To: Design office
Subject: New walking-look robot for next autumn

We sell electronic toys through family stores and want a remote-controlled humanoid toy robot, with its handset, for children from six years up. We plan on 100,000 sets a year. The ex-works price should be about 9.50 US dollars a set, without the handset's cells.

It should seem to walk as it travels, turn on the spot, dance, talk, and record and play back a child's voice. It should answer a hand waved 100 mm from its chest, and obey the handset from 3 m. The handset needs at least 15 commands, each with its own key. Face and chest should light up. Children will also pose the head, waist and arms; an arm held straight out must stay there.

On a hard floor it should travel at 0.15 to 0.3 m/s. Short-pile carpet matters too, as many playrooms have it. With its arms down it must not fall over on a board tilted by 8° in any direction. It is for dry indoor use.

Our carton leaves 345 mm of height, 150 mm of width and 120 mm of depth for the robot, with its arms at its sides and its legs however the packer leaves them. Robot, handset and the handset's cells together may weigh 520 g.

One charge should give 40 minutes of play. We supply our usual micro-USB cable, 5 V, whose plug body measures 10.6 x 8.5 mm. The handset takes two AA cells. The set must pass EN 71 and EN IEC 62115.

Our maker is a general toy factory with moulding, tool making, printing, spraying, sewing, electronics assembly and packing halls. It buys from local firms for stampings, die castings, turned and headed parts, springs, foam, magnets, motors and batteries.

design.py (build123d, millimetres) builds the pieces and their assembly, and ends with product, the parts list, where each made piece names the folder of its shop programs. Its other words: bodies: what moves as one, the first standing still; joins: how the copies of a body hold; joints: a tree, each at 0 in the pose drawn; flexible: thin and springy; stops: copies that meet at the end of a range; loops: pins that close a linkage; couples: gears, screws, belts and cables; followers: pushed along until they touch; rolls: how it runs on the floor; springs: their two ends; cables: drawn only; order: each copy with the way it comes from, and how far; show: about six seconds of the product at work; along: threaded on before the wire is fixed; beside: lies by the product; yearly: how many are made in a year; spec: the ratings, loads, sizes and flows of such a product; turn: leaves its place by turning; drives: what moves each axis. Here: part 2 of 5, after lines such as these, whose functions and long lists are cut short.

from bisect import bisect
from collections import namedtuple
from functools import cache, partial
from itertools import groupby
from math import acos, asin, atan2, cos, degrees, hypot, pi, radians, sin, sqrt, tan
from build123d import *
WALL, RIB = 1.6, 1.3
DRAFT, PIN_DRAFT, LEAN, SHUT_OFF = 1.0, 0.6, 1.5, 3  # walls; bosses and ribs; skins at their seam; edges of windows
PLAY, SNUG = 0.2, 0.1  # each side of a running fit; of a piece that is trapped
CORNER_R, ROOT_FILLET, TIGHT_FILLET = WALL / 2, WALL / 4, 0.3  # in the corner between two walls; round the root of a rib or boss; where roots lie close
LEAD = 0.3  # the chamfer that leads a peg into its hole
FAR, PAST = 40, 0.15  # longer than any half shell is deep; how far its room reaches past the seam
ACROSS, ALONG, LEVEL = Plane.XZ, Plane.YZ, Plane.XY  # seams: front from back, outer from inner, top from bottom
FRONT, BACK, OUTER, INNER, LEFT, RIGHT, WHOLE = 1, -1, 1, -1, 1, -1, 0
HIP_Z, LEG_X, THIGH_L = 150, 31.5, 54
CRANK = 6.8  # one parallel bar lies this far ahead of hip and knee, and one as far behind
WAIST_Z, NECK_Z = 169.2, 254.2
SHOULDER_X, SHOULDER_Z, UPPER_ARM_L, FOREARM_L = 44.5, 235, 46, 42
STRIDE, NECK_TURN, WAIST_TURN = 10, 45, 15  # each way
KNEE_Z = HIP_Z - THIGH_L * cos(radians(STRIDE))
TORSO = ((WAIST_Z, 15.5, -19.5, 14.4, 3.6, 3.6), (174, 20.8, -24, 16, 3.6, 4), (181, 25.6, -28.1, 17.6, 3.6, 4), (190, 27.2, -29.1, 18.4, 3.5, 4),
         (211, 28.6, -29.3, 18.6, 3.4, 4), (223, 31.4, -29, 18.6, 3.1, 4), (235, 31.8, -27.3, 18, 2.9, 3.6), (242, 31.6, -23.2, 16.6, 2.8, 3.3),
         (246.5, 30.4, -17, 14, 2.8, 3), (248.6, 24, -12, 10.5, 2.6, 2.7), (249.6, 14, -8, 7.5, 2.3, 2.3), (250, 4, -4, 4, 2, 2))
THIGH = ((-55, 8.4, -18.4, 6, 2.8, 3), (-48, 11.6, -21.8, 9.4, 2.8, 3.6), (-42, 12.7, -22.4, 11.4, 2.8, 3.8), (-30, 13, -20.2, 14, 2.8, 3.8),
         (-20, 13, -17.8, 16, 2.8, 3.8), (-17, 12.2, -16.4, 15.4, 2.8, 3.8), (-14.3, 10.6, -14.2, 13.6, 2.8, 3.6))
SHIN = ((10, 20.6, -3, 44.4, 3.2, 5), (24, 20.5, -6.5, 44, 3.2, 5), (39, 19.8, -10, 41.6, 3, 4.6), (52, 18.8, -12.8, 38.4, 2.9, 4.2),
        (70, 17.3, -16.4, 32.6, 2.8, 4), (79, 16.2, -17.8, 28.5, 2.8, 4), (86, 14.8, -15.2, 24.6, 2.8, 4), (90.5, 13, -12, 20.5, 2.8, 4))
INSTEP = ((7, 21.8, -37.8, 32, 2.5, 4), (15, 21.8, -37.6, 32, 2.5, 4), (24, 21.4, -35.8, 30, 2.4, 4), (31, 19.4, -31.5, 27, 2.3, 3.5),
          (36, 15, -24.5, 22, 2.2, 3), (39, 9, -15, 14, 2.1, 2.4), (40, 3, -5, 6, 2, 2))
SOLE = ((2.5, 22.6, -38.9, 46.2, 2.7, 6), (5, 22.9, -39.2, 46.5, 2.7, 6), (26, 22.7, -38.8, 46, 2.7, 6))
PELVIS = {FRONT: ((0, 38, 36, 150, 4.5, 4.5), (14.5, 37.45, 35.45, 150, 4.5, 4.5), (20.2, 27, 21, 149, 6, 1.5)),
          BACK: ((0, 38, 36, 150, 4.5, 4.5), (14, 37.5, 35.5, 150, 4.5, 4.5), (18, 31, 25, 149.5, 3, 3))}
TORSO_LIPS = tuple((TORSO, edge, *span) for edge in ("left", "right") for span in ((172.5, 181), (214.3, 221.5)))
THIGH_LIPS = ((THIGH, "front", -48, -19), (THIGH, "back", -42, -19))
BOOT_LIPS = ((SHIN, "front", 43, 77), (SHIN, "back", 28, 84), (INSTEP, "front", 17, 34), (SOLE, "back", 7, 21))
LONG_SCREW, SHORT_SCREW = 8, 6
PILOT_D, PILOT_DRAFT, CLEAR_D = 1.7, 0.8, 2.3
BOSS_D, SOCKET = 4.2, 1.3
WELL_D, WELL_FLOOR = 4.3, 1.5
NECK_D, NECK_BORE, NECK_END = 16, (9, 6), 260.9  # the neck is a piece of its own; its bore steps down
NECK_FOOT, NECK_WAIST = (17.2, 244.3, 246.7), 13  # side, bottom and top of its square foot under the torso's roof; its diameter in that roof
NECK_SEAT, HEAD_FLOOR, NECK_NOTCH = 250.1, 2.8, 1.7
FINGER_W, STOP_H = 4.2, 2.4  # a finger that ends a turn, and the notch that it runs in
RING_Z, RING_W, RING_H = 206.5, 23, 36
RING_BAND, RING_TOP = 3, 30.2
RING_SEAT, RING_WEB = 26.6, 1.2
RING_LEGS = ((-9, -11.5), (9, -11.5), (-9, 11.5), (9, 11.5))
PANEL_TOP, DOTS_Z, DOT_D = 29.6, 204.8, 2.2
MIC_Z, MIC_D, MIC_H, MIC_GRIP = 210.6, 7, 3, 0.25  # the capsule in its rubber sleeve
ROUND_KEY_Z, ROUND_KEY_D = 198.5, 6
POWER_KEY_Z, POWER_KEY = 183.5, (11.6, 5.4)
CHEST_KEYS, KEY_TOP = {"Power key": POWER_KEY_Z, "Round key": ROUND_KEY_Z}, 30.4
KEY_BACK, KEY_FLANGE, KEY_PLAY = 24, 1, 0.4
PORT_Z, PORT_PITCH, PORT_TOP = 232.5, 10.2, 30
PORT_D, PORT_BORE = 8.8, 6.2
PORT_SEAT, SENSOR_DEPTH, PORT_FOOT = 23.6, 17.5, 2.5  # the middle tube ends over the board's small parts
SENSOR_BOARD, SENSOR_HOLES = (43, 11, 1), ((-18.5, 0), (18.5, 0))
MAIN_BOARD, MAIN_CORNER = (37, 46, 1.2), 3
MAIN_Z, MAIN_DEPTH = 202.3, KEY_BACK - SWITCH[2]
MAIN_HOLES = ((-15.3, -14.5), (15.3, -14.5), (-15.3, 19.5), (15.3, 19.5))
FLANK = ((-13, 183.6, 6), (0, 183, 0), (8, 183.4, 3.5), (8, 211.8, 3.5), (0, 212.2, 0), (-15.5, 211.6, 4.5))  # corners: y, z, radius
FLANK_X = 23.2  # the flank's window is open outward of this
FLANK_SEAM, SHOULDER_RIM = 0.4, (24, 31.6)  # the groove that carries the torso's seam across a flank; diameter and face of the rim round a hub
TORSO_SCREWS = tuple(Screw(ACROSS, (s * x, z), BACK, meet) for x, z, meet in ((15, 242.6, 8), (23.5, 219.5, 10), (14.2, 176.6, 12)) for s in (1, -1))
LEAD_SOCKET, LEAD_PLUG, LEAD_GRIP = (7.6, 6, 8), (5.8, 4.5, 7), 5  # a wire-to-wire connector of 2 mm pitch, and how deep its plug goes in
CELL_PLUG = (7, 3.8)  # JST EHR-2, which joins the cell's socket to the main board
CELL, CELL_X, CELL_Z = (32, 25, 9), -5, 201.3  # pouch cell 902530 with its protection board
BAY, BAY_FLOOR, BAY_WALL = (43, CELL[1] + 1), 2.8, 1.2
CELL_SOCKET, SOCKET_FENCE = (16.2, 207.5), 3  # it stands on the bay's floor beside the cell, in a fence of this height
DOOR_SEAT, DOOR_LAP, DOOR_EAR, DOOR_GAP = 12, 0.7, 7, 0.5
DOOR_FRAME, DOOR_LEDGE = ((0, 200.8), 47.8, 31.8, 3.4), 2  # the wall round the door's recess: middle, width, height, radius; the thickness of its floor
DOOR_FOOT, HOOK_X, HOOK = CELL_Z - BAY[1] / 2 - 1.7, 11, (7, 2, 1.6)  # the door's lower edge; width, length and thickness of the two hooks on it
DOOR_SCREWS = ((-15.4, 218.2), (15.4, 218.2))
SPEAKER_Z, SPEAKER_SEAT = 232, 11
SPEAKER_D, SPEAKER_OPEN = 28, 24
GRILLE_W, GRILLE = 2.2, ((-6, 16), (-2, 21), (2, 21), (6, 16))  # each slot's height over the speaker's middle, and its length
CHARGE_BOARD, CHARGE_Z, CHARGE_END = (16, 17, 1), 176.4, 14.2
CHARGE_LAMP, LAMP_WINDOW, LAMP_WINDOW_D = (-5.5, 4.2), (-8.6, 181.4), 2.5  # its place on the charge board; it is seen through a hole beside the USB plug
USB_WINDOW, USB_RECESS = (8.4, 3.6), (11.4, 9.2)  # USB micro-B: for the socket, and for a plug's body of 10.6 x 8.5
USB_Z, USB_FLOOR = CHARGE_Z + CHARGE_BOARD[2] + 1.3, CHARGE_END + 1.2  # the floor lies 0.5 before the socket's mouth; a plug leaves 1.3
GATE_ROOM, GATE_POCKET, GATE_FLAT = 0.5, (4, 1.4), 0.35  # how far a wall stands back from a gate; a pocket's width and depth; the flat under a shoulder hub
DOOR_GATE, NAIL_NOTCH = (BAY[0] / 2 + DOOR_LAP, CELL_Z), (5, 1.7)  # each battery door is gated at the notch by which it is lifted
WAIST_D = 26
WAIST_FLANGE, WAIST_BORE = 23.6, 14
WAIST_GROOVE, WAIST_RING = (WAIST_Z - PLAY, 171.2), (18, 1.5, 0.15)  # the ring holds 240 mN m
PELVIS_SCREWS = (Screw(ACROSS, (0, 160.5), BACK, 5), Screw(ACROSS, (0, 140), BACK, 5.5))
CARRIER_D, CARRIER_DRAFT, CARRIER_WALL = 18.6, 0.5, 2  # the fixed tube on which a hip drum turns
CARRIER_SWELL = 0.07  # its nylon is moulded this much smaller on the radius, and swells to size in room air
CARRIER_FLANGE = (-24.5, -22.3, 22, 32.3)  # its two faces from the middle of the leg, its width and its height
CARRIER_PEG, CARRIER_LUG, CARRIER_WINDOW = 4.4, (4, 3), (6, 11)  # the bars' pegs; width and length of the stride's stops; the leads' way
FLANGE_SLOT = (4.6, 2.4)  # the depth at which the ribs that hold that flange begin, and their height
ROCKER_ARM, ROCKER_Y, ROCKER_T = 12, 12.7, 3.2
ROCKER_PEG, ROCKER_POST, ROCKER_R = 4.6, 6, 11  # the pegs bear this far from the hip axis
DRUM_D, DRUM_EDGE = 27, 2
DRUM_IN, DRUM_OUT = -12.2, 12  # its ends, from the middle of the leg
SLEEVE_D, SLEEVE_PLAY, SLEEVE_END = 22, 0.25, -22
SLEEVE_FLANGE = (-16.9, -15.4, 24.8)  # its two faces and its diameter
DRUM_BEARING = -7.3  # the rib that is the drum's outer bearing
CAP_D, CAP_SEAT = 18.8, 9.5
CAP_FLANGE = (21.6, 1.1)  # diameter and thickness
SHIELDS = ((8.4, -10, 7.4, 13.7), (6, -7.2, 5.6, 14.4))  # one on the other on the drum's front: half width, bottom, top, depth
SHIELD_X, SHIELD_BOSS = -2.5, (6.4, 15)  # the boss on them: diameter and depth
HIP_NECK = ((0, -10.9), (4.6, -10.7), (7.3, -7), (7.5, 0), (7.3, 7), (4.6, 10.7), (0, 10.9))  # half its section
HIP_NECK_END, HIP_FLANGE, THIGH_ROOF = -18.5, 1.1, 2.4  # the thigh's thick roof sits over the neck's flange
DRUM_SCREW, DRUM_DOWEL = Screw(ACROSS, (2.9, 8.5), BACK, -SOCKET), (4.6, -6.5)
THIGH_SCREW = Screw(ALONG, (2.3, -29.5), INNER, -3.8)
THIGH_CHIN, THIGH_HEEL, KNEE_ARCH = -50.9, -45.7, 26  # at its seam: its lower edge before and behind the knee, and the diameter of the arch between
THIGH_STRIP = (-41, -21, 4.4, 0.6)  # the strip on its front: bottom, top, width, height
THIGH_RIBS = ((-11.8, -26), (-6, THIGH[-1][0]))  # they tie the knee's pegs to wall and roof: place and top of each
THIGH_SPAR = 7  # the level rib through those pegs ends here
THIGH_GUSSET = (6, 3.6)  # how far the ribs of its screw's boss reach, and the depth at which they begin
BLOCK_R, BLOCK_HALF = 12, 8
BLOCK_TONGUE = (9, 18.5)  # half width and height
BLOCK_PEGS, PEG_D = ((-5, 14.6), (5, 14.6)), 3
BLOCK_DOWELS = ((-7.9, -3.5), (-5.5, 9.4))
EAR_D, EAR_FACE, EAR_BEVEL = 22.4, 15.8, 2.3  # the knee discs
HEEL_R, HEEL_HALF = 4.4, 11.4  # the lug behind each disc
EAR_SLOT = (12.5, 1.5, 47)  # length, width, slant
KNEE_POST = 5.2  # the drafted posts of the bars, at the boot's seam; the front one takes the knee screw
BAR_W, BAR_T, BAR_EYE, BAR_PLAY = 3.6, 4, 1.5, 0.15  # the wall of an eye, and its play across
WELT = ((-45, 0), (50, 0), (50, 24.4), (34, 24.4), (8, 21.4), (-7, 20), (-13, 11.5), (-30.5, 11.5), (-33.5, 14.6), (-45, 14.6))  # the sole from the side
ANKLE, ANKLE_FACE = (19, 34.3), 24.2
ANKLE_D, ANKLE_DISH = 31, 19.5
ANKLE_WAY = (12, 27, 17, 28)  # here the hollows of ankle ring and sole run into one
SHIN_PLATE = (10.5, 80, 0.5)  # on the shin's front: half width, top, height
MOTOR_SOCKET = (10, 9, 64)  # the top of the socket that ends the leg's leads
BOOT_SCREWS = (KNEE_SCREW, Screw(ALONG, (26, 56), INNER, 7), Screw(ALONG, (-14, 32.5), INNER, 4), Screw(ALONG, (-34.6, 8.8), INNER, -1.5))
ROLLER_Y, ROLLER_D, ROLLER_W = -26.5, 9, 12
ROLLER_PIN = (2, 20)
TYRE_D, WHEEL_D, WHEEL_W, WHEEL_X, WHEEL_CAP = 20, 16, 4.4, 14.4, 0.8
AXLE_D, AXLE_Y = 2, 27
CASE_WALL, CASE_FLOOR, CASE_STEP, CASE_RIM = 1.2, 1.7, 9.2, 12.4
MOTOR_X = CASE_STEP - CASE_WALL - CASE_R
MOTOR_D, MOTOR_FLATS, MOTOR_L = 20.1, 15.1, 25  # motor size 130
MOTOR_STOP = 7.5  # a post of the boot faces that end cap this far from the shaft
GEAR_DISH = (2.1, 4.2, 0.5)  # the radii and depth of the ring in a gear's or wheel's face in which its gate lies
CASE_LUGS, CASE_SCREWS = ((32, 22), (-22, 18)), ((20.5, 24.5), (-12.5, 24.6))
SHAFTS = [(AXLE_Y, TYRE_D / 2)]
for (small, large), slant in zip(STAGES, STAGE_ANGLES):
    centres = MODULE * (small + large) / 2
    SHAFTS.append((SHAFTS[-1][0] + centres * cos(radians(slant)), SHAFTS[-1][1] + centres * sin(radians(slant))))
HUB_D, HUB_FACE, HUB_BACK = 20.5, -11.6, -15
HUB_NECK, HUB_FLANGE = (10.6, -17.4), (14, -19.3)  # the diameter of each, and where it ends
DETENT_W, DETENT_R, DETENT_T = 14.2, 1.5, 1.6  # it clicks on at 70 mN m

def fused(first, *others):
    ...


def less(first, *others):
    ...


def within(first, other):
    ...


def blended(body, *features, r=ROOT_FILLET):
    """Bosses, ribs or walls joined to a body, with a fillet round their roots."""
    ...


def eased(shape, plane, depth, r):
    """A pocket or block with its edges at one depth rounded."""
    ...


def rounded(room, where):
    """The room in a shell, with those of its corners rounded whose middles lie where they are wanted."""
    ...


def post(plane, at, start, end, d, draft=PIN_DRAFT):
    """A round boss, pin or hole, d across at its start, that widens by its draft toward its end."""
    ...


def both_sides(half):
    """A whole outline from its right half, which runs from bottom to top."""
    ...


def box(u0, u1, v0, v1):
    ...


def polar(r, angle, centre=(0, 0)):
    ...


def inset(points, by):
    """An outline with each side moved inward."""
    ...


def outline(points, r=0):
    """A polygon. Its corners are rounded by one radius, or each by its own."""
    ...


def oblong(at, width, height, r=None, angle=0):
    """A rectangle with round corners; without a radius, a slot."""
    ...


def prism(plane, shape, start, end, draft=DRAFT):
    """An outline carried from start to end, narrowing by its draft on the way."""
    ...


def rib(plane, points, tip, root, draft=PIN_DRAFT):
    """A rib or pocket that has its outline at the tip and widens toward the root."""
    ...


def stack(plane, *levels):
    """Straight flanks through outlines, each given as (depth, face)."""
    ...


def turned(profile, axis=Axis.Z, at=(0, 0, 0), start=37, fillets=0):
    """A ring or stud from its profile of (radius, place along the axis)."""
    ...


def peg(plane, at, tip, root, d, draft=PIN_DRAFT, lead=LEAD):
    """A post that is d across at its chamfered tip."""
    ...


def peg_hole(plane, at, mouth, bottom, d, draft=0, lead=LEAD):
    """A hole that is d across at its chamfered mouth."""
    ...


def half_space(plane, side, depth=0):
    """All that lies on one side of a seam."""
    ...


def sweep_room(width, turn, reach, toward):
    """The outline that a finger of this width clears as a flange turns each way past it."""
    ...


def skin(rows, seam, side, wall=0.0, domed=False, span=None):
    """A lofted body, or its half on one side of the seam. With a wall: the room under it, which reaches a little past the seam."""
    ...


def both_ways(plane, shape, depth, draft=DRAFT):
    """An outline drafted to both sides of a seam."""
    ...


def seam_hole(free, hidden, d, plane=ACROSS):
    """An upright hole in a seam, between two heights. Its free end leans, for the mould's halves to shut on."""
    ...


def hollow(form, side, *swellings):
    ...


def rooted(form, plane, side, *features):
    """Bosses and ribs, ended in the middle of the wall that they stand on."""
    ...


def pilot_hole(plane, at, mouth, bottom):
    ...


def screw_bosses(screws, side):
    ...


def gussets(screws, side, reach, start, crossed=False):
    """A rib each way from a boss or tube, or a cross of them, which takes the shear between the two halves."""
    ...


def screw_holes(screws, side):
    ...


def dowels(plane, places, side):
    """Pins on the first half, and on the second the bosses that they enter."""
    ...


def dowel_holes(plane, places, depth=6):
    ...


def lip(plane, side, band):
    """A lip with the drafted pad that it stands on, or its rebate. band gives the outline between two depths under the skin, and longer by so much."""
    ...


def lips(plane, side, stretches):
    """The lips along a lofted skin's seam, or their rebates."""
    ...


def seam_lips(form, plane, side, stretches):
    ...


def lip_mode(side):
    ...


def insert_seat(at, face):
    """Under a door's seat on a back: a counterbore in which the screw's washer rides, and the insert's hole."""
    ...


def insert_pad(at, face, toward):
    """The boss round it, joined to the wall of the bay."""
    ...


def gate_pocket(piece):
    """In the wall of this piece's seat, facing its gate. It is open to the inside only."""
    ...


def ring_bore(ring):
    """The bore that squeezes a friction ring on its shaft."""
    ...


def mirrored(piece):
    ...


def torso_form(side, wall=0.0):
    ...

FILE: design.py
def neck_seat(side):
    """The flat under the neck's shoulder."""
    base = TORSO[-1][0] - 1.3
    return within(turned([(0, base), (NECK_D / 2, base), (NECK_D / 2, NECK_SEAT - SNUG), (0, NECK_SEAT + 0.05)]), half_space(ACROSS, side))


def neck_roof(side):
    """The roof is thickened over the neck's foot, and two ribs key that foot. They stand back from the seam, where the neck's gate lies."""
    half, top = NECK_FOOT[0] / 2 + SNUG, NECK_FOOT[2] + 0.05
    return [prism(ACROSS, box(-half - 1, half + 1, top, NECK_Z), 0, side * FAR, -PIN_DRAFT),
            *(rib(ACROSS, box(s * half, s * (half + RIB), NECK_FOOT[1], NECK_Z), side * WALL, side * FAR) for s in (LEFT, RIGHT))]


def flank_outline(by=0):
    return outline(inset([p[:2] for p in FLANK], by), [p[2] and p[2] - by for p in FLANK])


def torso_openings():
    """The half holes in the seam: neck, waist, shoulders and flanks."""
    seat, socket = SHOULDER_X + HUB_BACK - PLAY, HUB_D / 2 + 0.3
    openings = [seam_hole(NECK_SEAT + 1, NECK_FOOT[2] - 1, NECK_WAIST + PLAY), seam_hole(WAIST_Z - 1, WAIST_GROOVE[1], ring_bore(WAIST_RING))]
    for s in (LEFT, RIGHT):
        bore = HUB_NECK[0] / 2 + PLAY
        openings.append(turned([(0, s * (seat - 3)), (bore, s * (seat - 3)), (bore, s * (seat - 0.1)), (socket, s * (seat + 0.1)), (socket, s * (seat + 5)), (0, s * (seat + 5))],
                               Axis.X, (0, 0, SHOULDER_Z), fillets=[0, 0, 0, 0.6, 0, 0]))
        openings.append(prism(ALONG, flank_outline(), s * FLANK_X, s * 34, 0))
    return openings


def shoulder_rims(side):
    r, face = SHOULDER_RIM[0] / 2, SHOULDER_RIM[1]
    profile = [(0, face - 3.6), (r + 0.3, face - 3.6), (r, face - 0.6), (r - 0.6, face), (0, face + 0.4)]
    return [within(turned([(u, s * x) for u, x in profile], Axis.X, (0, 0, SHOULDER_Z)), half_space(ACROSS, side)) for s in (LEFT, RIGHT)]


def shoulder_pads(side, start=0):
    """The wall is thickened to a flat thrust face behind each hub."""
    inner = SHOULDER_X + HUB_NECK[1] + PLAY
    return [prism(ACROSS, box(s * (inner + 0.3), s * FAR, SHOULDER_Z - HUB_D / 2 - WALL, NECK_Z), start, side * FAR, -PIN_DRAFT) for s in (LEFT, RIGHT)]


def detent_guides(side):
    """Two ribs on each shoulder's pad, between which the detent slides."""
    start, z, root = SENSOR_BOARD[0] / 2 + 0.7, DETENT_W / 2 + 0.25 + WALL / 2, 3 * FAR / 4
    grow = 2 * (root - 1) * tan(radians(PIN_DRAFT))
    return [prism(ACROSS, oblong((s * (start + FAR / 4), SHOULDER_Z + way * z), FAR / 2 + grow, WALL + grow), side * root, side, PIN_DRAFT) for s in (LEFT, RIGHT) for way in (1, -1)]


def chest_oval(by):
    return oblong((0, RING_Z), RING_W - 2 * by, RING_H - 2 * by)


def power_key_outline(by=0):
    return oblong((0, POWER_KEY_Z), POWER_KEY[0] - 2 * by, POWER_KEY[1] - 2 * by, 2.2 - by)


PORTS = [(k * PORT_PITCH, PORT_Z) for k in (-1, 0, 1)]
CHEST_BOARD_SCREWS = [*(((x, MAIN_Z + z), MAIN_DEPTH, MAIN_BOARD[2]) for x, z in MAIN_HOLES), *(((x, PORT_Z + z), SENSOR_DEPTH, SENSOR_BOARD[2]) for x, z in SENSOR_HOLES)]


def make_torso_front():
    waist_finger = rib(ACROSS, box(-FINGER_W / 2, FINGER_W / 2, WAIST_Z + 1, CHARGE_Z - 2), WAIST_FLANGE / 2 - 1.6, FAR)
    board_stop = rib(ACROSS, box(-WALL / 2, WALL / 2, CHARGE_Z - 2.2, CHARGE_Z + 2), CHARGE_BOARD[1] - CHARGE_END + SNUG, FAR)
    seats = [prism(ACROSS, chest_oval(-2.2), RING_SEAT, FAR, 0),
             prism(ACROSS, oblong((0, POWER_KEY_Z - 1.1), POWER_KEY[0] + 5, POWER_KEY[1] + 0.6, 1), KEY_BACK + KEY_FLANGE + KEY_PLAY, FAR, 0),
             prism(ACROSS, oblong((0, PORT_Z), 2 * PORT_PITCH + PORT_D + 2.6, PORT_D + 2.6), PORT_SEAT, FAR, -DRAFT)]
    with BuildPart() as torso:
        add(hollow(torso_form, FRONT, *shoulder_rims(FRONT)))
        add(neck_seat(FRONT))
        add(rooted(torso_form, ACROSS, FRONT, *shoulder_pads(FRONT), *detent_guides(FRONT), *neck_roof(FRONT), *seats, waist_finger, board_stop,
                   *screw_bosses(TORSO_SCREWS, FRONT), *(post(ACROSS, at, depth, FAR, BOSS_D) for at, depth, _ in CHEST_BOARD_SCREWS)))
        add(torso_openings(), mode=Mode.SUBTRACT)
        add([prism(ACROSS, chest_oval(-SNUG), KEY_BACK, FAR, 0), prism(ACROSS, power_key_outline(-PLAY), KEY_BACK, FAR, 0),
             *(post(ACROSS, at, PORT_SEAT - 1, FAR, PORT_D + 2 * SNUG) for at in PORTS)], mode=Mode.SUBTRACT)
        add([*screw_holes(TORSO_SCREWS, FRONT), *(pilot_hole(ACROSS, at, depth, depth + SHORT_SCREW - 0.4) for at, depth, _ in CHEST_BOARD_SCREWS)], mode=Mode.SUBTRACT)
        add(seam_lips(torso_form, ACROSS, FRONT, TORSO_LIPS))
    return torso.part


def door_outline(by=0):
    """The cell's bay with a ledge round it, and an ear for each screw."""
    half, low, high, (x, z), ear = BAY[0] / 2 + DOOR_LAP, DOOR_FOOT, CELL_Z + BAY[1] / 2 + DOOR_LAP, DOOR_SCREWS[1], DOOR_EAR / 2
    points = both_sides([(half, low), (half, high), (x + ear, high), (x + ear, z + ear), (x - ear, z + ear), (x - ear, high)])
    radii = [2 - by, 1.5 - by, 0, 3 - by, 3 - by, 0]
    return outline(inset(points, by), radii + radii[::-1])


def door_recess(by=0):
    return prism(ACROSS, door_outline(-DOOR_GAP - by), -FAR / 2 - 1, by - DOOR_SEAT)


def cell_bay(by=0):
    """It lies under the door's recess, and has round corners."""
    bay = prism(ACROSS, oblong((0, CELL_Z), BAY[0] + 0.3 + 2 * by, BAY[1] + 0.3 + 2 * by, 1 + by), -DOOR_SEAT - 1, by - BAY_FLOOR)
    return eased(bay, ACROSS, by - BAY_FLOOR, BAY_WALL / 2 + by)


def hook_slots():
    """Behind the lower wall of the door's recess; they are open to the inside."""
    width, length, thick = HOOK
    return [rib(ACROSS, box(x - width / 2 - 0.3, x + width / 2 + 0.3, DOOR_FOOT - length - 0.5, DOOR_FOOT - SNUG), -DOOR_SEAT - thick - SNUG, DOOR_LEDGE + 0.3 - DOOR_SEAT, SHUT_OFF)
            for x in (-HOOK_X, HOOK_X)]


def usb_recess(by=0):
    width, height = USB_RECESS
    return prism(ACROSS, oblong((0, USB_Z), width + 0.2 + 2 * by, height + 0.2 + 2 * by, 1.2 + by), -FAR / 2 - 1, by - USB_FLOOR)


def make_torso_back():
    half, r = CHARGE_BOARD[0] / 2, SPEAKER_D / 2 + SNUG
    rails = [rib(ACROSS, box(s * (half - 1), s * (half + 1.3), CHARGE_Z - 1.4, CHARGE_Z + CHARGE_BOARD[2] + 1.4), -1, -FAR) for s in (LEFT, RIGHT)]
    slot = rib(ACROSS, box(-half - SNUG, half + SNUG, CHARGE_Z - 0.02, CHARGE_Z + CHARGE_BOARD[2] + 0.02), -CHARGE_END, 0)
    ribs = [rib(ACROSS, box(low[0], high[0], SPEAKER_Z + low[1], SPEAKER_Z + high[1]), 1.2 - SPEAKER_SEAT, -FAR / 2)  # these centre the speaker
            for low, high in (((r, -RIB / 2), (r + 3, RIB / 2)), ((-r - 3, -RIB / 2), (-r, RIB / 2)), ((-RIB / 2, -r - 2.4), (RIB / 2, -r)))]
    speaker_seat = less(post(ACROSS, (0, SPEAKER_Z), -SPEAKER_SEAT, -FAR, 2 * r + 0.1), post(ACROSS, (0, SPEAKER_Z), 1 - SPEAKER_SEAT, -FAR, 2 * (r - RIB), -DRAFT))
    socket = lambda size, by: oblong(CELL_SOCKET, size[1] + 2 * by, size[0] + 2 * by, 0.1 + by)
    fence = less(prism(ACROSS, socket(LEAD_SOCKET, 1.2), 0.5 - BAY_FLOOR, -BAY_FLOOR - SOCKET_FENCE), prism(ACROSS, socket(LEAD_SOCKET, 0.2), -DOOR_SEAT, -BAY_FLOOR))
    web = rib(ACROSS, box(-USB_RECESS[0] / 2, USB_RECESS[0] / 2, USB_Z, DOOR_FOOT - 1), -CHARGE_END - PLAY, -FAR / 2)  # it joins the plug's recess to the door's
    frame = blended(prism(ACROSS, oblong(*DOOR_FRAME), -FAR / 2 - 1, DOOR_LEDGE - DOOR_SEAT), cell_bay(BAY_WALL))
    ears = within(door_recess(BAY_WALL), prism(ACROSS, box(-FAR, FAR, CELL_Z + BAY[1] / 2, NECK_Z), 0, -FAR, 0))
    room = rounded(less(torso_form(BACK, WALL), *shoulder_pads(BACK, 1)), lambda at: at.Y > 0 and at.Z < TORSO[-1][0] - WALL - SNUG)
    tubes, (roof, *keys), inside = screw_bosses(TORSO_SCREWS, BACK), neck_roof(BACK), partial(rooted, torso_form, ACROSS, BACK)
    with BuildPart() as torso:
        add(blended(less(fused(torso_form(BACK), *shoulder_rims(BACK)), room), inside(*detent_guides(BACK), speaker_seat, frame, *rails, *tubes[4:])))
        for features in (tubes[:2], ribs[:2], [roof]):  # these stand close to the speaker's seat
            add(blended(torso.part, inside(*features), r=TIGHT_FILLET), mode=Mode.REPLACE)
        add(slot, mode=Mode.SUBTRACT)
        add(neck_seat(BACK))
        add(inside(*keys, ribs[2], ears, usb_recess(USB_FLOOR - CHARGE_END), web, *(insert_pad(at, -DOOR_SEAT, -1) for at in DOOR_SCREWS), *tubes[2:4]))
        add(torso_openings(), mode=Mode.SUBTRACT)
        add([eased(door_recess(), ACROSS, -DOOR_SEAT, ROOT_FILLET), cell_bay(), *hook_slots(), eased(usb_recess(), ACROSS, -USB_FLOOR, ROOT_FILLET)], mode=Mode.SUBTRACT)
        add([prism(ACROSS, oblong(DOOR_GATE, *NAIL_NOTCH[::-1]), -FAR / 2, -DOOR_SEAT), prism(ACROSS, oblong((0, USB_Z), *USB_WINDOW, 0.6), 1 - CHARGE_END, -USB_FLOOR - 1, 0),
             *(prism(ACROSS, oblong((0, SPEAKER_Z + z), w, GRILLE_W), -FAR / 2, -SPEAKER_SEAT - 2) for z, w in GRILLE),
             post(ACROSS, LAMP_WINDOW, -USB_FLOOR, -FAR / 2, LAMP_WINDOW_D, SHUT_OFF)], mode=Mode.SUBTRACT)
        add(fence)
        add([*screw_holes(TORSO_SCREWS, BACK), *(insert_seat(at, -DOOR_SEAT) for at in DOOR_SCREWS), *lips(ACROSS, BACK, TORSO_LIPS),
             prism(ACROSS, socket(CELL_PLUG, 0.25), -BAY_FLOOR - 1, 0)], mode=Mode.SUBTRACT)  # the socket's lead and its plug pass this window
    return torso.part

def make_battery_door():
    """It is hooked in at the bottom, swung shut and screwed at the top."""
    inside, (width, length, thick) = oblong((0, CELL_Z), BAY[0] - 1.4, BAY[1] - 1.4, 1), HOOK
    hook = [(DOOR_SEAT, DOOR_FOOT + 1), (DOOR_SEAT, DOOR_FOOT), (DOOR_SEAT + 0.4, DOOR_FOOT - length), (DOOR_SEAT + thick - LEAD, DOOR_FOOT - length),
            (DOOR_SEAT + thick, DOOR_FOOT - length + LEAD), (DOOR_SEAT + thick, DOOR_FOOT + 1)]
    with BuildPart() as door:
        add(within(prism(ACROSS, door_outline(), -DOOR_SEAT, -FAR / 2), torso_form(BACK)))
        add(within(prism(ACROSS, inside, 1 - DOOR_SEAT, -FAR / 2), torso_form(BACK, WALL)), mode=Mode.SUBTRACT)
        add([prism(ALONG, hook, x - width / 2, x + width / 2, 0) for x in (-HOOK_X, HOOK_X)])
        for at in DOOR_SCREWS:
            add([post(ACROSS, at, 1 - DOOR_SEAT, -FAR, CLEAR_D, 0), post(ACROSS, at, -DOOR_SEAT - WELL_FLOOR, -FAR, WELL_D)], mode=Mode.SUBTRACT)
    return door.part


def flank_skin(wall):
    return skin(TORSO, "across", WHOLE, wall, True, (179, 216))


@cache
def make_left_flank():
    """A panel flush with the skin, with a rim behind the wall of the chest."""
    rim = within(prism(ALONG, flank_outline(-1.3), 15, FAR, 0), half_space(ACROSS, FRONT, -3))
    with BuildPart() as flank:
        add(within(prism(ALONG, flank_outline(SNUG), 15, FAR, 0), flank_skin(0)))
        add(within(rim, flank_skin(WALL + SNUG)))
        add(flank_skin(WALL + 1.15), mode=Mode.SUBTRACT)
        add(less(prism(ACROSS, box(15, FAR, 181, 214), FLANK_SEAM / 2, -FLANK_SEAM / 2, 0), flank_skin(FLANK_SEAM / 2)), mode=Mode.SUBTRACT)
    return flank.part


def make_right_flank():
    return mirrored(make_left_flank())


def make_sensor_bezel():
    """Three tubes keep the light of the emitters from the receiver between them."""
    bore, outer, seat = PORT_BORE / 2, PORT_D / 2, PORT_SEAT
    profile = lambda foot: [(bore + 0.1, foot), (outer - 0.1, foot), (outer, seat - 1), (outer - 0.08, PORT_TOP - 0.5), (outer - 0.5, PORT_TOP), (bore + 0.4, PORT_TOP),
                            (bore + 0.1, PORT_TOP - 0.5), (bore, seat - 1)]
    with BuildPart() as bezel:
        add(prism(ACROSS, oblong((0, PORT_Z), 2 * PORT_PITCH + PORT_D + 1.6, PORT_D + 1.2), seat - 1.2, seat))
        add([post(ACROSS, at, seat - 2, seat + 1, PORT_BORE + 1, 0) for at in PORTS], mode=Mode.SUBTRACT)
        add([turned(profile(SENSOR_DEPTH + (PLAY if x else PORT_FOOT)), Axis((0, 0, 0), (0, -1, 0)), (x, 0, z)) for x, z in PORTS])
    return bezel.part


def make_chest_ring():
    """A light guide: four legs stand on the main board and hold it against the chest."""
    back = RING_SEAT - RING_WEB
    band = less(stack(ACROSS, (RING_SEAT - 0.5, chest_oval(0)), (RING_TOP - 0.8, chest_oval(0.06)), (RING_TOP, chest_oval(0.9))),
                stack(ACROSS, (RING_SEAT, chest_oval(RING_BAND)), (RING_TOP - 0.8, chest_oval(RING_BAND - 0.06)), (RING_TOP + 0.1, chest_oval(RING_BAND - 1))))
    with BuildPart() as ring:
        add(prism(ACROSS, chest_oval(-1.2), back, RING_SEAT))
        add(band)
        add([post(ACROSS, (x, RING_Z + z), MAIN_DEPTH, back + 0.5, 2.4) for x, z in RING_LEGS])
        add(less(post(ACROSS, (0, MIC_Z), back - MIC_H + 0.5, back + 0.5, MIC_D + 2.4), peg_hole(ACROSS, (0, MIC_Z), back - MIC_H + 0.5, back + 1, MIC_D - MIC_GRIP, lead=0.5)))
        add([post(ACROSS, (0, MIC_Z), back - 1, FAR, 1.6, 0), post(ACROSS, (0, ROUND_KEY_Z), back - 1, FAR, ROUND_KEY_D + 2 * PLAY, 0), gate_pocket("Chest panel")], mode=Mode.SUBTRACT)
    return ring.part


def make_chest_panel():
    with BuildPart() as panel:
        add(stack(ACROSS, (RING_SEAT, chest_oval(RING_BAND + SNUG)), (PANEL_TOP - 0.4, chest_oval(RING_BAND + SNUG + 0.05)), (PANEL_TOP, chest_oval(RING_BAND + 0.7))))
        add([post(ACROSS, (0, MIC_Z), RING_SEAT - 1, FAR, 1.8, 4), post(ACROSS, (0, ROUND_KEY_Z), RING_SEAT - 1, FAR, ROUND_KEY_D + 2 * PLAY)], mode=Mode.SUBTRACT)
        add([post(ACROSS, polar(1.5, a, (0, DOTS_Z)), PANEL_TOP - 0.4, PANEL_TOP + 0.1, DOT_D - 0.3, 20) for a in (90, 210, 330)], mode=Mode.SUBTRACT)
    return panel.part


def make_round_key():
    r, top = ROUND_KEY_D / 2, KEY_TOP - KEY_BACK
    with BuildPart() as key:
        add(turned([(0, 0), (r + 1, 0), (r + 1, KEY_FLANGE), (r, KEY_FLANGE), (r - 0.06, top - 0.7), (r - 0.7, top - 0.15), (0, top)]))
        add(post(LEVEL, (0, 0), top - 1.4, -1, 2.2, 1), mode=Mode.SUBTRACT)
    return key.part


def make_power_key():
    width, height = POWER_KEY
    top = KEY_TOP - KEY_BACK - 0.6
    with BuildPart() as key:
        add(prism(LEVEL, oblong((0, 0), width + 3, height + 0.2, 1), 0, KEY_FLANGE))
        add(stack(LEVEL, (0.5, oblong((0, 0), width, height, 2.2)), (top - 0.5, oblong((0, 0), width - 0.14, height - 0.14, 2.13)),
                  (top, oblong((0, 0), width - 1.1, height - 1.1, 1.7))))
        add([prism(LEVEL, oblong((x, 0), 3.6, 2.8, 1), -1, top - 1.4) for x in (-2.6, 2.6)], mode=Mode.SUBTRACT)
    return key.part


# ================================================================ Pelvis
@cache
def pelvis_form(side, wall=0.0):
    (_, *rim), (depth, *edge), (face, *front) = PELVIS[side]

    def level(at, size, by):
        width, height, z, lower, upper = size
        return side * at, outline(inset(box(-width / 2, width / 2, z - height / 2, z + height / 2), by), [lower - by] * 2 + [upper - by] * 2)

    return stack(ACROSS, level(-PAST * bool(wall), rim, wall), level(depth - 0.5 * wall, edge, wall), level(face - wall, front, 0.5 * wall))


def pelvis_lip(side):
    """On the floor, between the hip carriers."""
    half, floor = LEG_X + CARRIER_FLANGE[0] - 2 * RIB, HIP_Z - PELVIS[side][0][2] / 2
    return lip(ACROSS, side, lambda outer, inner, more: outline(box(-half - more, half + more, floor + outer, floor + inner)))


def pelvis_openings():
    return [post(LEVEL, (0, 0), HIP_Z + 15, WAIST_Z + 6, WAIST_BORE, 0), *(post(ALONG, (0, HIP_Z), s * 15.5, s * 21, SLEEVE_D + SLEEVE_PLAY, 0) for s in (LEFT, RIGHT))]


def hip_pads(side):
    """The side walls are thickened, as they hold the hips' sleeves and take their end thrust."""
    return [prism(ACROSS, box(s * (LEG_X + SLEEVE_FLANGE[1] + SLEEVE_PLAY), s * FAR, HIP_Z - FAR, HIP_Z + FAR), 0, side * FAR, -PIN_DRAFT) for s in (LEFT, RIGHT)]


def waist_half(side):
    (low, high), root, top = WAIST_GROOVE, WAIST_RING[0] / 2, WAIST_GROOVE[1] + STOP_H
    waist = turned([(0, low - 2), (WAIST_D / 2, low - 2), (WAIST_D / 2, low - SNUG), (root, low), (root, high), (WAIST_FLANGE / 2, high + SNUG),
                    (WAIST_FLANGE / 2, top - 0.2), (0, top)])
    return within(waist, half_space(ACROSS, side))


def waist_notch():
    return less(prism(LEVEL, sweep_room(FINGER_W, WAIST_TURN, WAIST_D, -90), WAIST_GROOVE[1] - 0.5, WAIST_Z + 6, 0),
                post(LEVEL, (0, 0), WAIST_Z, WAIST_Z + 7, WAIST_FLANGE - 3.8, 0))


def carrier_seats(side):
    """Slotted ribs on floor and roof hold the corners of each hip carrier's flange."""
    (inner, outer, width, _), (start, height) = CARRIER_FLANGE, FLANGE_SLOT
    edge, seats = PELVIS[side][0][2] / 2 - WALL - height, []
    half, end = (outer - inner) / 2 + 0.03, width / 2 + 0.05
    for x in (s * (LEG_X + (inner + outer) / 2) for s in (LEFT, RIGHT)):
        slot = [(x + u, -side * depth) for u, depth in both_sides([(half + 0.6, start - SNUG), (half + 0.07, start + 0.6), (half, end)])]
        ribs = [rib(ACROSS, box(x - half - RIB, x + half + RIB, *sorted((HIP_Z + way * edge, HIP_Z + way * FAR / 2))), side * start, side * FAR) for way in (1, -1)]
        seats.append(less(fused(*ribs), prism(LEVEL, slot, HIP_Z - FAR, HIP_Z + FAR, 0)))
    return seats


def make_pelvis_front():
    with BuildPart() as pelvis:
        add(hollow(pelvis_form, FRONT))
        add(less(waist_half(FRONT), waist_notch()))
        add(rooted(pelvis_form, ACROSS, FRONT, *hip_pads(FRONT), *carrier_seats(FRONT), *screw_bosses(PELVIS_SCREWS, FRONT), *gussets(PELVIS_SCREWS, FRONT, 5.5, 7),
                   pelvis_lip(FRONT)))
        add([*pelvis_openings(), *screw_holes(PELVIS_SCREWS, FRONT)], mode=Mode.SUBTRACT)
    return pelvis.part


def make_pelvis_back():
    """The rocker turns on its middle post, and the hips' sleeves keep it there."""
    at, shoulder = (0, HIP_Z), -ROCKER_Y - ROCKER_T - PLAY
    with BuildPart() as pelvis:
        add(hollow(pelvis_form, BACK))
        add(waist_half(BACK))
        add(rooted(pelvis_form, ACROSS, BACK, peg(ACROSS, at, LEAD - ROCKER_Y, shoulder - 1, ROCKER_POST), post(ACROSS, at, shoulder, -FAR, ROCKER_POST + 2.4),
                   *hip_pads(BACK), *carrier_seats(BACK), *screw_bosses(PELVIS_SCREWS, BACK), *gussets(PELVIS_SCREWS, BACK, 5.5, 3)))
        add([*pelvis_openings(), pelvis_lip(BACK), *screw_holes(PELVIS_SCREWS, BACK), post(ACROSS, at, shoulder - PLAY, 0, ROCKER_POST - 2 * WALL)], mode=Mode.SUBTRACT)
    return pelvis.part


def make_rocker():
    """A see-saw with a peg in each hip sleeve: one leg goes forward as the other goes back. The pegs taper, so that the sleeves can tilt on them."""
    r, bearing, tip = ROCKER_PEG / 2, ROCKER_Y - ROCKER_R, ROCKER_Y - CARRIER_D / 2 - LEAD
    end, hub = r + 0.5, ROCKER_POST / 2 + 2.2
    with BuildPart() as rocker:
        add(prism(LEVEL, outline([(-ROCKER_ARM - end, -end), (0, -hub), (ROCKER_ARM + end, -end), (ROCKER_ARM + end, end), (0, hub), (-ROCKER_ARM - end, end)],
                                 [r, hub, r] * 2), 0, -ROCKER_T))
        add([turned([(0, 0), (r + 0.03, 0), (r, bearing), (r - (tip - bearing) * tan(radians(STRIDE + 2)), tip), (0, tip)], at=(s * ROCKER_ARM, 0, 0)) for s in (LEFT, RIGHT)])
        add(peg_hole(LEVEL, (0, 0), -ROCKER_T, 1, ROCKER_POST + 2 * SNUG, PIN_DRAFT), mode=Mode.SUBTRACT)
    return rocker.part


def steel_rod(d, length):
    with BuildPart() as rod:
        Cylinder(d / 2, length, align=(Align.CENTER, Align.CENTER, Align.MIN))
        chamfer(rod.edges().filter_by(GeomType.CIRCLE), d / 10)
    return rod.part


# ================================================================ Hip drums, thighs and knees, drawn for the left leg about its hip
def carrier_tube(by, start, end):
    """The carrier's drafted outside, grown by a play or shrunk by a wall."""
    return post(ALONG, (0, 0), start, end, CARRIER_D + 2 * by - 2 * (start - CARRIER_FLANGE[1]) * tan(radians(CARRIER_DRAFT)), -CARRIER_DRAFT)


def carrier_room(by=0):
    return carrier_tube(by - CARRIER_WALL, CARRIER_FLANGE[0] - 1, by - BAR_T / 2 - PLAY - CARRIER_WALL)


def make_hip_carrier():
    """The same for both legs, and fixed in the pelvis. The drum turns on it, both bars hang on its pegs, and two lugs end the stride."""
    (inner, outer, width, height), (lug, length), face = CARRIER_FLANGE, CARRIER_LUG, -BAR_T / 2 - PLAY
    with BuildPart() as carrier:
        add(prism(ALONG, oblong((0, 0), width, height, 1), inner, outer, CARRIER_DRAFT))
        add(carrier_tube(-CARRIER_SWELL, outer, face))
        add(prism(ALONG, box(-lug / 2, lug / 2, -SLEEVE_D / 2, SLEEVE_D / 2), outer, outer + length, CARRIER_DRAFT))
        add([peg(ALONG, (y, 0), BAR_T / 2, face, CARRIER_PEG - 0.04, CARRIER_DRAFT) for y in (-CRANK, CRANK)])
        add([carrier_room(), prism(ALONG, oblong((0, 0), *CARRIER_WINDOW), face - 2 * CARRIER_WALL, 0, 0)], mode=Mode.SUBTRACT)
    return carrier.part


def hip_neck(by, top, bottom):
    column = prism(LEVEL, outline(inset(both_sides(HIP_NECK), by), [0, 2.5, 2.5, 0, 2.5, 2.5] * 2), top + 1, bottom - 1, 0)
    return within(column, both_ways(ACROSS, box(-FAR, FAR, bottom, top), DRUM_D / 2, PIN_DRAFT))


def drum_bore():
    """The sleeve's bore, which runs on the carrier, and the room in the barrel, with a groove for the cap's flange and its gate."""
    barrel, rim, groove = DRUM_D / 2 - WALL, CAP_D / 2 + SNUG, CAP_FLANGE[0] / 2 + GATE_ROOM + SNUG
    seat, face = CAP_SEAT - SNUG, CAP_SEAT + CAP_FLANGE[1] + SNUG
    return fused(carrier_tube(SNUG, SLEEVE_END - 1, 0),
                 turned([(0, DRUM_IN + WALL - 0.8), (barrel, DRUM_IN + WALL), (barrel, seat - RIB - 0.15), (rim, seat - RIB), (rim, seat - 0.08), (groove, seat), (groove, face),
                         (rim, face + 0.08), (rim, DRUM_OUT + 1), (0, DRUM_OUT + 1)], Axis.X))


def shield(k, wall=0.0):
    half, bottom, top, depth = SHIELDS[k]
    points = inset(box(SHIELD_X - half, SHIELD_X + half, bottom, top), wall)
    return prism(ACROSS, outline(points, [half - 0.6 - wall] * 2 + [2.4 - wall] * 2), DRUM_D / 8, depth - wall, 2)


def neck_way():
    """Its sides lean, for the mould's halves to shut on."""
    half = HIP_NECK[3][0] - 1.5
    return within(hip_neck(1.4, 0, HIP_NECK_END - 1), both_ways(ACROSS, box(-half, half, -FAR, FAR), DRUM_D / 2, SHUT_OFF))


def drum_body():
    sleeve, r, (inner, outer, flange) = SLEEVE_D / 2, DRUM_D / 2, SLEEVE_FLANGE
    barrel = turned([(0, SLEEVE_END - 0.5), (sleeve, SLEEVE_END), (sleeve, inner - 0.08), (flange / 2, inner), (flange / 2, outer), (sleeve, outer + 0.08),
                     (sleeve, DRUM_IN - 0.1), (r - 0.6, DRUM_IN), (r, DRUM_IN + 0.6), (r, DRUM_OUT - DRUM_EDGE), (r - DRUM_EDGE + 0.3, DRUM_OUT - 0.1), (0, DRUM_OUT + 0.5)], Axis.X)
    top = THIGH[-1][0]
    return fused(barrel, hip_neck(-0.8, -6, top + SNUG), hip_neck(0, -6, HIP_NECK_END + 0.5), hip_neck(-HIP_FLANGE, top - THIGH_ROOF - PLAY, HIP_NECK_END))


def stop_notches():
    """In the sleeve's end; their flanks meet the carrier's lugs."""
    lug, length = CARRIER_LUG
    sleeve = post(ALONG, (0, 0), SLEEVE_END - 2, 0, SLEEVE_D + PLAY, 0)
    return [within(prism(ALONG, sweep_room(lug + 0.02, STRIDE, SLEEVE_D / 2, toward), SLEEVE_END - 1, CARRIER_FLANGE[1] + length + PLAY, 0), sleeve) for toward in (90, -90)]


def rocker_fork():
    half = ROCKER_PEG / 2 + 2.2
    return within(prism(ACROSS, box(SLEEVE_END, SLEEVE_FLANGE[0] + 0.5, -half, half), -SLEEVE_D / 4, -SLEEVE_D), post(ALONG, (0, 0), SLEEVE_END - 1, 0, SLEEVE_FLANGE[2] - SNUG, 0))


def rocker_slot():
    """Its mouth flares, as the rocker's peg tapers."""
    half, flare = ROCKER_PEG / 2 + 0.08, 2 * tan(radians(STRIDE + 2))
    return prism(ALONG, [(y, z) for z, y in both_sides([(half, SLEEVE_D / 4), (half, ROCKER_R), (half + flare, ROCKER_R + 2)])],
                 SLEEVE_END - 2, ROCKER_ARM - LEG_X + ROCKER_PEG / 2 + PLAY, 0)


@cache
def drum_half(side):
    """One rib is the outer bearing on the carrier; a second keeps the bars on their pegs."""
    front, (d, depth) = side == FRONT, SHIELD_BOSS
    ribs = [rib(ACROSS, box(x, x + RIB, -DRUM_D / 2, DRUM_D / 2), 0, side * DRUM_D) for x in (DRUM_BEARING - RIB / 2, BAR_T / 2 + 0.3)]
    inside = fused(less(ribs[0], carrier_tube(SNUG, DRUM_IN, 0)), ribs[1], *screw_bosses([DRUM_SCREW], side), *dowels(ACROSS, [DRUM_DOWEL], side))
    with BuildPart() as drum:
        add(within(drum_body(), half_space(ACROSS, side)))
        add([shield(0), shield(1), post(ACROSS, (SHIELD_X, -0.6), depth, depth - 1, d, 20)] if front else rocker_fork())
        add([drum_bore(), neck_way(), *stop_notches(), shield(0, WALL) if front else rocker_slot()], mode=Mode.SUBTRACT)
        add(within(inside, fused(post(ALONG, (0, 0), DRUM_IN, DRUM_OUT, DRUM_D - WALL, 0), hip_neck(0.7, 0, HIP_NECK_END), *[shield(0, WALL / 2)] * front)))
        add([*screw_holes([DRUM_SCREW], side), *([] if front else dowel_holes(ACROSS, [DRUM_DOWEL], 8))], mode=Mode.SUBTRACT)
    return drum.part


def make_left_drum_front():
    return drum_half(FRONT)


def make_left_drum_back():
    return drum_half(BACK)


def make_right_drum_front():
    return mirrored(drum_half(FRONT))


def make_right_drum_back():
    return mirrored(drum_half(BACK))


def make_hip_cap():
    r, top, (flange, step) = CAP_D / 2, DRUM_OUT - CAP_SEAT + 0.4, CAP_FLANGE
    with BuildPart() as cap:
        add(turned([(0, 0), (flange / 2, 0), (flange / 2, step), (r, step), (r - 0.04, top - 0.4), (r - 0.5, top), (r - 2, top), (r - 3, top - 1.2), (0, top - 1.2)]))
    return cap.part


def thigh_form(side, wall=0.0):
    return skin(THIGH, "along", side, wall)


def thigh_openings(side):
    """The hole for the drum's neck, the arch over the knee, and a notch behind for the rear bar. Their edges lean, for the mould's halves to shut on."""
    top, below = THIGH[-1][0], [(-30, -60), (20, -60), (20, THIGH_HEEL), (-CRANK, THIGH_HEEL), (-CRANK, THIGH_CHIN), (-30, THIGH_CHIN)]
    neck = within(hip_neck(-SNUG, top + 2, top - THIGH_ROOF - 1), prism(ALONG, box(-30, 20, -FAR, top + 1), -side, side * 16, SHUT_OFF))
    return [neck, post(ALONG, (-CRANK, -THIGH_L), -side, side * 16, KNEE_ARCH, -SHUT_OFF), prism(ALONG, below, -side, side * 16, SHUT_OFF),
            prism(ALONG, box(0, 20, -60, THIGH_HEEL + 3), -side, side * (BAR_T / 2 + 0.6), SHUT_OFF)]


def raised(rows, side, shape, height, draft):
    """A plate on the front of a skin."""
    return within(within(prism(ACROSS, shape, 5, FAR * 0.6, draft), half_space(ALONG, side)), skin(rows, "along", side, -height))


@cache
def thigh_shell():
    """The outer half's bare shell; the inner one is its mirror image."""
    low, high, width, proud = THIGH_STRIP
    roof = prism(ALONG, box(-30, 20, THIGH[-1][0] - THIGH_ROOF, 0), -OUTER, OUTER * FAR, -PIN_DRAFT)
    room = rounded(less(thigh_form(OUTER, WALL), roof), lambda at: at.X > 0 and at.Z > THIGH_SCREW.at[1])
    return less(fused(thigh_form(OUTER), raised(THIGH, OUTER, oblong((0, (low + high) / 2), width, high - low), proud, 0)), room)


@cache
def thigh_half(side):
    pegs = [(y - CRANK, z - THIGH_L) for y, z in BLOCK_PEGS]
    level, top = pegs[0][1], THIGH[-1][0]
    (y, z), (reach, start), tip, half = THIGH_SCREW.at, THIGH_GUSSET, BLOCK_HALF + 2 * PLAY, RIB / 2
    flange = rib(ALONG, box(-30, 20, HIP_NECK_END - 2 * PLAY, top + 2), side * (HIP_NECK[3][0] + HIP_FLANGE + 2 * PLAY), 0)  # room for the neck's flange
    webs = [box(pegs[0][0], THIGH_SPAR, level - half, level + half), *(box(u - half, u + half, level, end) for u, end in THIGH_RIBS)]
    knee_ribs = [*(less(rib(ALONG, web, side * tip, side * FAR), flange) for web in webs), *(post(ALONG, at, side * (BLOCK_HALF + SNUG), side * FAR, PEG_D + 1.2) for at in pegs)]
    tie = less(rib(ALONG, box(y - half, y + half, z - reach, top), side * start, side * FAR), flange, prism(ALONG, box(-30, 20, z + reach, top + 3), 0, side * tip, PIN_DRAFT))
    shell = thigh_shell() if side == OUTER else thigh_shell().mirror(ALONG)
    with BuildPart() as thigh:
        add(blended(shell, rooted(thigh_form, ALONG, side, *knee_ribs, *screw_bosses([THIGH_SCREW], side), *gussets([THIGH_SCREW], side, reach, start), tie)))
        add([peg(ALONG, at, side * (BLOCK_HALF - 2), side * (BLOCK_HALF + 1), PEG_D, 0) for at in pegs])
        add([*thigh_openings(side), *screw_holes([THIGH_SCREW], side)], mode=Mode.SUBTRACT)
        add(seam_lips(thigh_form, ALONG, side, THIGH_LIPS), mode=lip_mode(side))
    return thigh.part


def make_left_thigh_outer():
    return thigh_half(OUTER)


def make_left_thigh_inner():
    return thigh_half(INNER)


def make_right_thigh_outer():
    return mirrored(thigh_half(OUTER))


def make_right_thigh_inner():
    return mirrored(thigh_half(INNER))


def block_form(side, wall=0.0):
    half, top = BLOCK_TONGUE
    start, r, face = -side * PAST * bool(wall), BLOCK_R - wall, side * (BLOCK_HALF - wall)
    drum = turned([(0, start), (r, start), (r - 0.15, face - side * 1.6), (r - 0.9, face), (0, face)], Axis.X)
    return fused(drum, prism(ALONG, outline(box(wall - half, half - wall, 0, top - wall), 2.5 - wall), start, face))


def block_openings(side):
    """At the top a window that guides the front bar, and one for the leads, which leave at the bottom; behind, room for the rear bar's eye."""
    top, guide = BLOCK_TONGUE[1], BAR_W / 2 + 0.4
    windows = ((box(-guide, guide, top - 3, top + 1), BAR_T / 2 + 0.5), (box(guide + RIB, guide + RIB + 3, top - 3, top + 1), 3), (box(-1, 7, -BLOCK_R - 1, 4.5 - BLOCK_R), 3))
    return [*(prism(ALONG, window, -side, side * half, SHUT_OFF) for window, half in windows),
            prism(ALONG, oblong((2 * CRANK, 0), 11, 14, 4), -side, side * (BLOCK_HALF - WALL), SHUT_OFF)]


def block_half(side):
    """The hole turns on the boot's pegs; the middle slot stops the stride on the knee post, and the notch behind clears the rear post."""
    swing, post_d = CRANK * sin(radians(STRIDE)), KNEE_POST + 2 * BLOCK_HALF * tan(radians(PIN_DRAFT))
    face, floor = side * BLOCK_HALF, side * (BLOCK_HALF - WALL - 0.5)
    ties = [rib(ALONG, box(-BLOCK_R, y, z - RIB / 2, z + RIB / 2), side * PLAY, side * FAR) for y, z in BLOCK_DOWELS]
    with BuildPart() as block:
        add(hollow(block_form, side))
        add(within(fused(*dowels(ALONG, BLOCK_DOWELS, side), *ties), fused(block_form(side, WALL / 2), half_space(ALONG, -side))))
        add([*block_openings(side), *([] if side > 0 else dowel_holes(ALONG, BLOCK_DOWELS))], mode=Mode.SUBTRACT)
        add([peg_hole(ALONG, (CRANK, 0), face, floor, BOSS_D + 2 * SNUG), *(peg_hole(ALONG, at, face, floor, PEG_D + SNUG) for at in BLOCK_PEGS)], mode=Mode.SUBTRACT)
        add([prism(ALONG, oblong((y, 0), post_d + 0.6, post_d + 2 * swing + more, 2.4), floor, face + side, 0) for y, more in ((0, 0.02), (2 * CRANK, 0.6))], mode=Mode.SUBTRACT)
    return block.part


def make_knee_block():
    return block_half(LEFT)


def make_knee_block_cover():
    return block_half(RIGHT)


def bar_bore(by=0):
    """The long eye has the taper of the post that it turns on."""
    half = BLOCK_HALF - WALL - PLAY
    return peg_hole(ALONG, (0, -THIGH_L), half, -half - SNUG, KNEE_POST + 2 * (half - 0.6) * tan(radians(PIN_DRAFT)) + BAR_PLAY + 2 * by, PIN_DRAFT, 0.6)


def make_parallel_bar():
    """From the hip carrier to the boot. The body's weight rests between a leg's two bars, and so presses all their eyes home."""
    with BuildPart() as bar:
        add(both_ways(ALONG, box(-BAR_W / 2, BAR_W / 2, -THIGH_L, 0), BAR_T / 2))
        for at, bore, half in (((0, 0), CARRIER_PEG, BAR_T / 2), ((0, -THIGH_L), KNEE_POST, BLOCK_HALF - WALL - PLAY)):
            add([post(ALONG, at, 0, s * half, bore + 2 * BAR_EYE + BAR_PLAY, -DRAFT) for s in (1, -1)])
        add([bar_bore(), *(peg_hole(ALONG, (0, 0), s * BAR_T / 2, 0, CARRIER_PEG + BAR_PLAY) for s in (1, -1))], mode=Mode.SUBTRACT)
    return bar.part


# ================================================================ Boots, drawn for the left leg
@cache
def boot_form(side, wall=0.0):
    """Shin, instep and sole, with the ankle ring and the knee disc."""
    if side == INNER:
        return boot_form(OUTER, wall).mirror(ALONG)
    start, ankle, ear = -PAST * bool(wall), ANKLE_D / 2 - wall, EAR_D / 2 - wall
    sole = within(skin(SOLE, "along", side, wall), prism(ALONG, inset(WELT, wall), -side, side * FAR))
    dish, fillets = 1.5 * bool(wall), [0, 0, CORNER_R, CORNER_R, 0] if wall else 0
    ring = [(0, 10), (ankle + 0.3, 10), (ankle, ANKLE_FACE - 2.6 - dish), (ankle - 2.6, ANKLE_FACE - wall - dish), (0, ANKLE_FACE - wall - dish)]
    foot = EAR_FACE - EAR_BEVEL - 0.4 - wall / 2
    disc = [(0, start), (ear + 0.15, start), (ear - 0.1, foot), (ear - EAR_BEVEL + wall / 2, EAR_FACE - wall), (0, EAR_FACE - wall)]
    groove = post(ALONG, (0, KNEE_Z), side * (EAR_FACE - EAR_BEVEL - 0.7 - wall), side * (EAR_FACE + 2), EAR_D + 1.2 + 2 * wall, 10)  # in the shin, round the disc
    heel = outline(box(0, 2 * CRANK + HEEL_R - wall, SHIN[-1][0] - 9, KNEE_Z + HEEL_R - wall), HEEL_R - wall)
    return fused(sole, less(skin(SHIN, "along", side, wall), groove), skin(INSTEP, "along", side, wall, True),
                 *(turned([(r, side * x) for r, x in profile], Axis.X, (0, *at), fillets=fillets) for profile, at in ((ring, ANKLE), (disc, (0, KNEE_Z)))),
                 prism(ALONG, heel, side * start, side * (HEEL_HALF - wall)))

def boot_openings(side):
    """Room for the knee block between the discs, the windows of wheels and roller, and the way from the ankle ring into the sole."""
    gap, top = BLOCK_HALF + PLAY, SHIN[-1][0]
    wheel_window = sqrt((TYRE_D / 2) ** 2 - (TYRE_D / 2 - SOLE[0][0] - WALL - 0.4) ** 2) + 0.7
    windows = ((box(-20, 20, top + 0.7, KNEE_Z + 20), gap), (box(AXLE_Y - wheel_window, AXLE_Y + wheel_window, 0, SOLE[0][0] + WALL + 0.9), WHEEL_X + WHEEL_W + 0.5),
               (box(ROLLER_Y - ROLLER_D / 2 - 0.6, ROLLER_Y + ROLLER_D / 2 + 0.6, 0, ROLLER_D - 1), ROLLER_W / 2 + 0.3), (box(*ANKLE_WAY), ANKLE_FACE - 2 * WALL - 0.1))
    return [post(ALONG, (0, KNEE_Z), -side, side * gap, 2 * BLOCK_R + 4, -SHUT_OFF), *(rib(ALONG, window, side * half, -side, SHUT_OFF) for window, half in windows)]


def motor_socket_cradle():
    """Two notched ribs in the outer half."""
    (x, y, top), (width, thick, length) = MOTOR_SOCKET, LEAD_SOCKET
    ribs = [rib(ALONG, box(y - width / 2 - WALL, y + width / 2 + WALL, z - RIB / 2, z + RIB / 2), x - thick / 2, FAR) for z in (top - 1.5, top - length + 1.5)]
    return less(fused(*ribs), rib(ALONG, box(y - width / 2 - 0.03, y + width / 2 + 0.03, top - length - 1, top + 1), x + thick / 2, 0, DRAFT))


@cache
def boot_shell():
    """The outer half's bare shell; the inner one is its mirror image."""
    half, top, proud = SHIN_PLATE
    plate = raised(SHIN, OUTER, outline(box(-half - 3, half + 3, INSTEP[3][0], top + 4.5), [0, 0, half, half]), proud, 20)
    room = rounded(boot_form(OUTER, WALL), lambda at: at.X > 0 and at.Z < SOLE[1][0])
    return less(less(fused(boot_form(OUTER), plate), room), *boot_openings(OUTER))


@cache
def boot_half(side):
    roller, rear, gap, outer = (ROLLER_Y, ROLLER_D / 2), (2 * CRANK, KNEE_Z), BLOCK_HALF + PLAY, side == OUTER
    post_gusset, peg_gusset = (rib(ALONG, box(y - RIB / 2, y + RIB / 2, KNEE_Z - 5, KNEE_Z + 5), side * (BLOCK_HALF + 0.4), side * FAR) for y in (0, CRANK))
    *bosses, toe_boss = screw_bosses(BOOT_SCREWS, side)
    bosses += [post_gusset, *gussets(BOOT_SCREWS[1:2], side, 6, 8.5, True), *[motor_socket_cradle()] * outer]
    pegs = [toe_boss, peg(ALONG, (CRANK, KNEE_Z), side * (BLOCK_HALF - WALL - 0.6), side * FAR, BOSS_D - 0.04, lead=0.5), peg_gusset]  # the knee's axis
    for at in CASE_LUGS:  # the gearbox hangs on four pegs
        bosses.append(post(ALONG, at, side * (CASE_RIM + SNUG), side * FAR, BOSS_D))
        pegs.append(peg(ALONG, at, side * (CASE_RIM - 4), side * (CASE_RIM + 1), PEG_D - 0.06, lead=0.6))
    bosses.append(post(ALONG, (SHAFTS[4][0] - MOTOR_STOP, SHAFTS[4][1]), side * (MOTOR_L - MOTOR_X + PLAY), side * FAR, PEG_D))  # behind the motor, it keeps this in its cradle
    bosses.append(rib(ALONG, box(ROLLER_Y - 2.4, ROLLER_Y + 2.4, SOLE[0][0], ROLLER_D / 2 + 2.4), side * (ROLLER_W / 2 + 0.3), side * FAR))
    tip = 1.1 - HEEL_HALF  # the rear bar's post reaches across, into a socket of the inner half
    tip_d = KNEE_POST + 2 * (tip + 0.5) * tan(radians(PIN_DRAFT))
    pegs.append(peg(ALONG, rear, tip, FAR, tip_d, lead=0.5) if outer else post(ALONG, rear, -gap, -FAR, tip_d + 2.2))
    rear_hole = post(ALONG, rear, tip - 1, 3, 2.4, -PIN_DRAFT) if outer else peg_hole(ALONG, rear, -gap, tip - PLAY, tip_d + 1.5 * SNUG)
    length, width, slant = EAR_SLOT
    shell = boot_shell() if outer else boot_shell().mirror(ALONG)
    with BuildPart() as boot:
        add(blended(shell, rooted(boot_form, ALONG, side, *bosses)))
        add(rooted(boot_form, ALONG, side, *pegs))
        add([*screw_holes(BOOT_SCREWS, side), rear_hole, peg_hole(ALONG, roller, side * (ROLLER_W / 2 + 0.3), side * (ROLLER_PIN[1] / 2 + 0.3), ROLLER_PIN[0] + 0.1, lead=0.5)],
            mode=Mode.SUBTRACT)
        add(seam_lips(boot_form, ALONG, side, BOOT_LIPS), mode=lip_mode(side))
        add(post(ALONG, ANKLE, side * (ANKLE_FACE - 1.5), side * (ANKLE_FACE + 0.5), ANKLE_DISH - 2, 35), mode=Mode.SUBTRACT)
        add(prism(ALONG, oblong((0, KNEE_Z), length + 0.2, width + 0.2, angle=slant), side * (EAR_FACE + 0.5), side * (EAR_FACE - 0.6), 5), mode=Mode.SUBTRACT)
    return boot.part


def make_left_boot_outer():
    return boot_half(OUTER)


def make_left_boot_inner():
    return boot_half(INNER)


def make_right_boot_outer():
    return mirrored(boot_half(OUTER))


def make_right_boot_inner():
    return mirrored(boot_half(INNER))


def make_toe_roller():
    """Only its hubs touch the boot, so that its gate runs free."""
    r, half, bore, hub = ROLLER_D / 2, ROLLER_W / 2, ROLLER_PIN[0] / 2 + SNUG, GEAR_DISH[0]
    end = [(r - 0.1, half - 0.8), (r - 0.5, half - 0.4), (hub + 0.1, half - 0.4), (hub, half), (bore + LEAD, half), (bore, half - LEAD)]
    with BuildPart() as roller:
        add(turned([(r, 0), *end, *((u, -z) for u, z in reversed(end))]))
    return roller.part
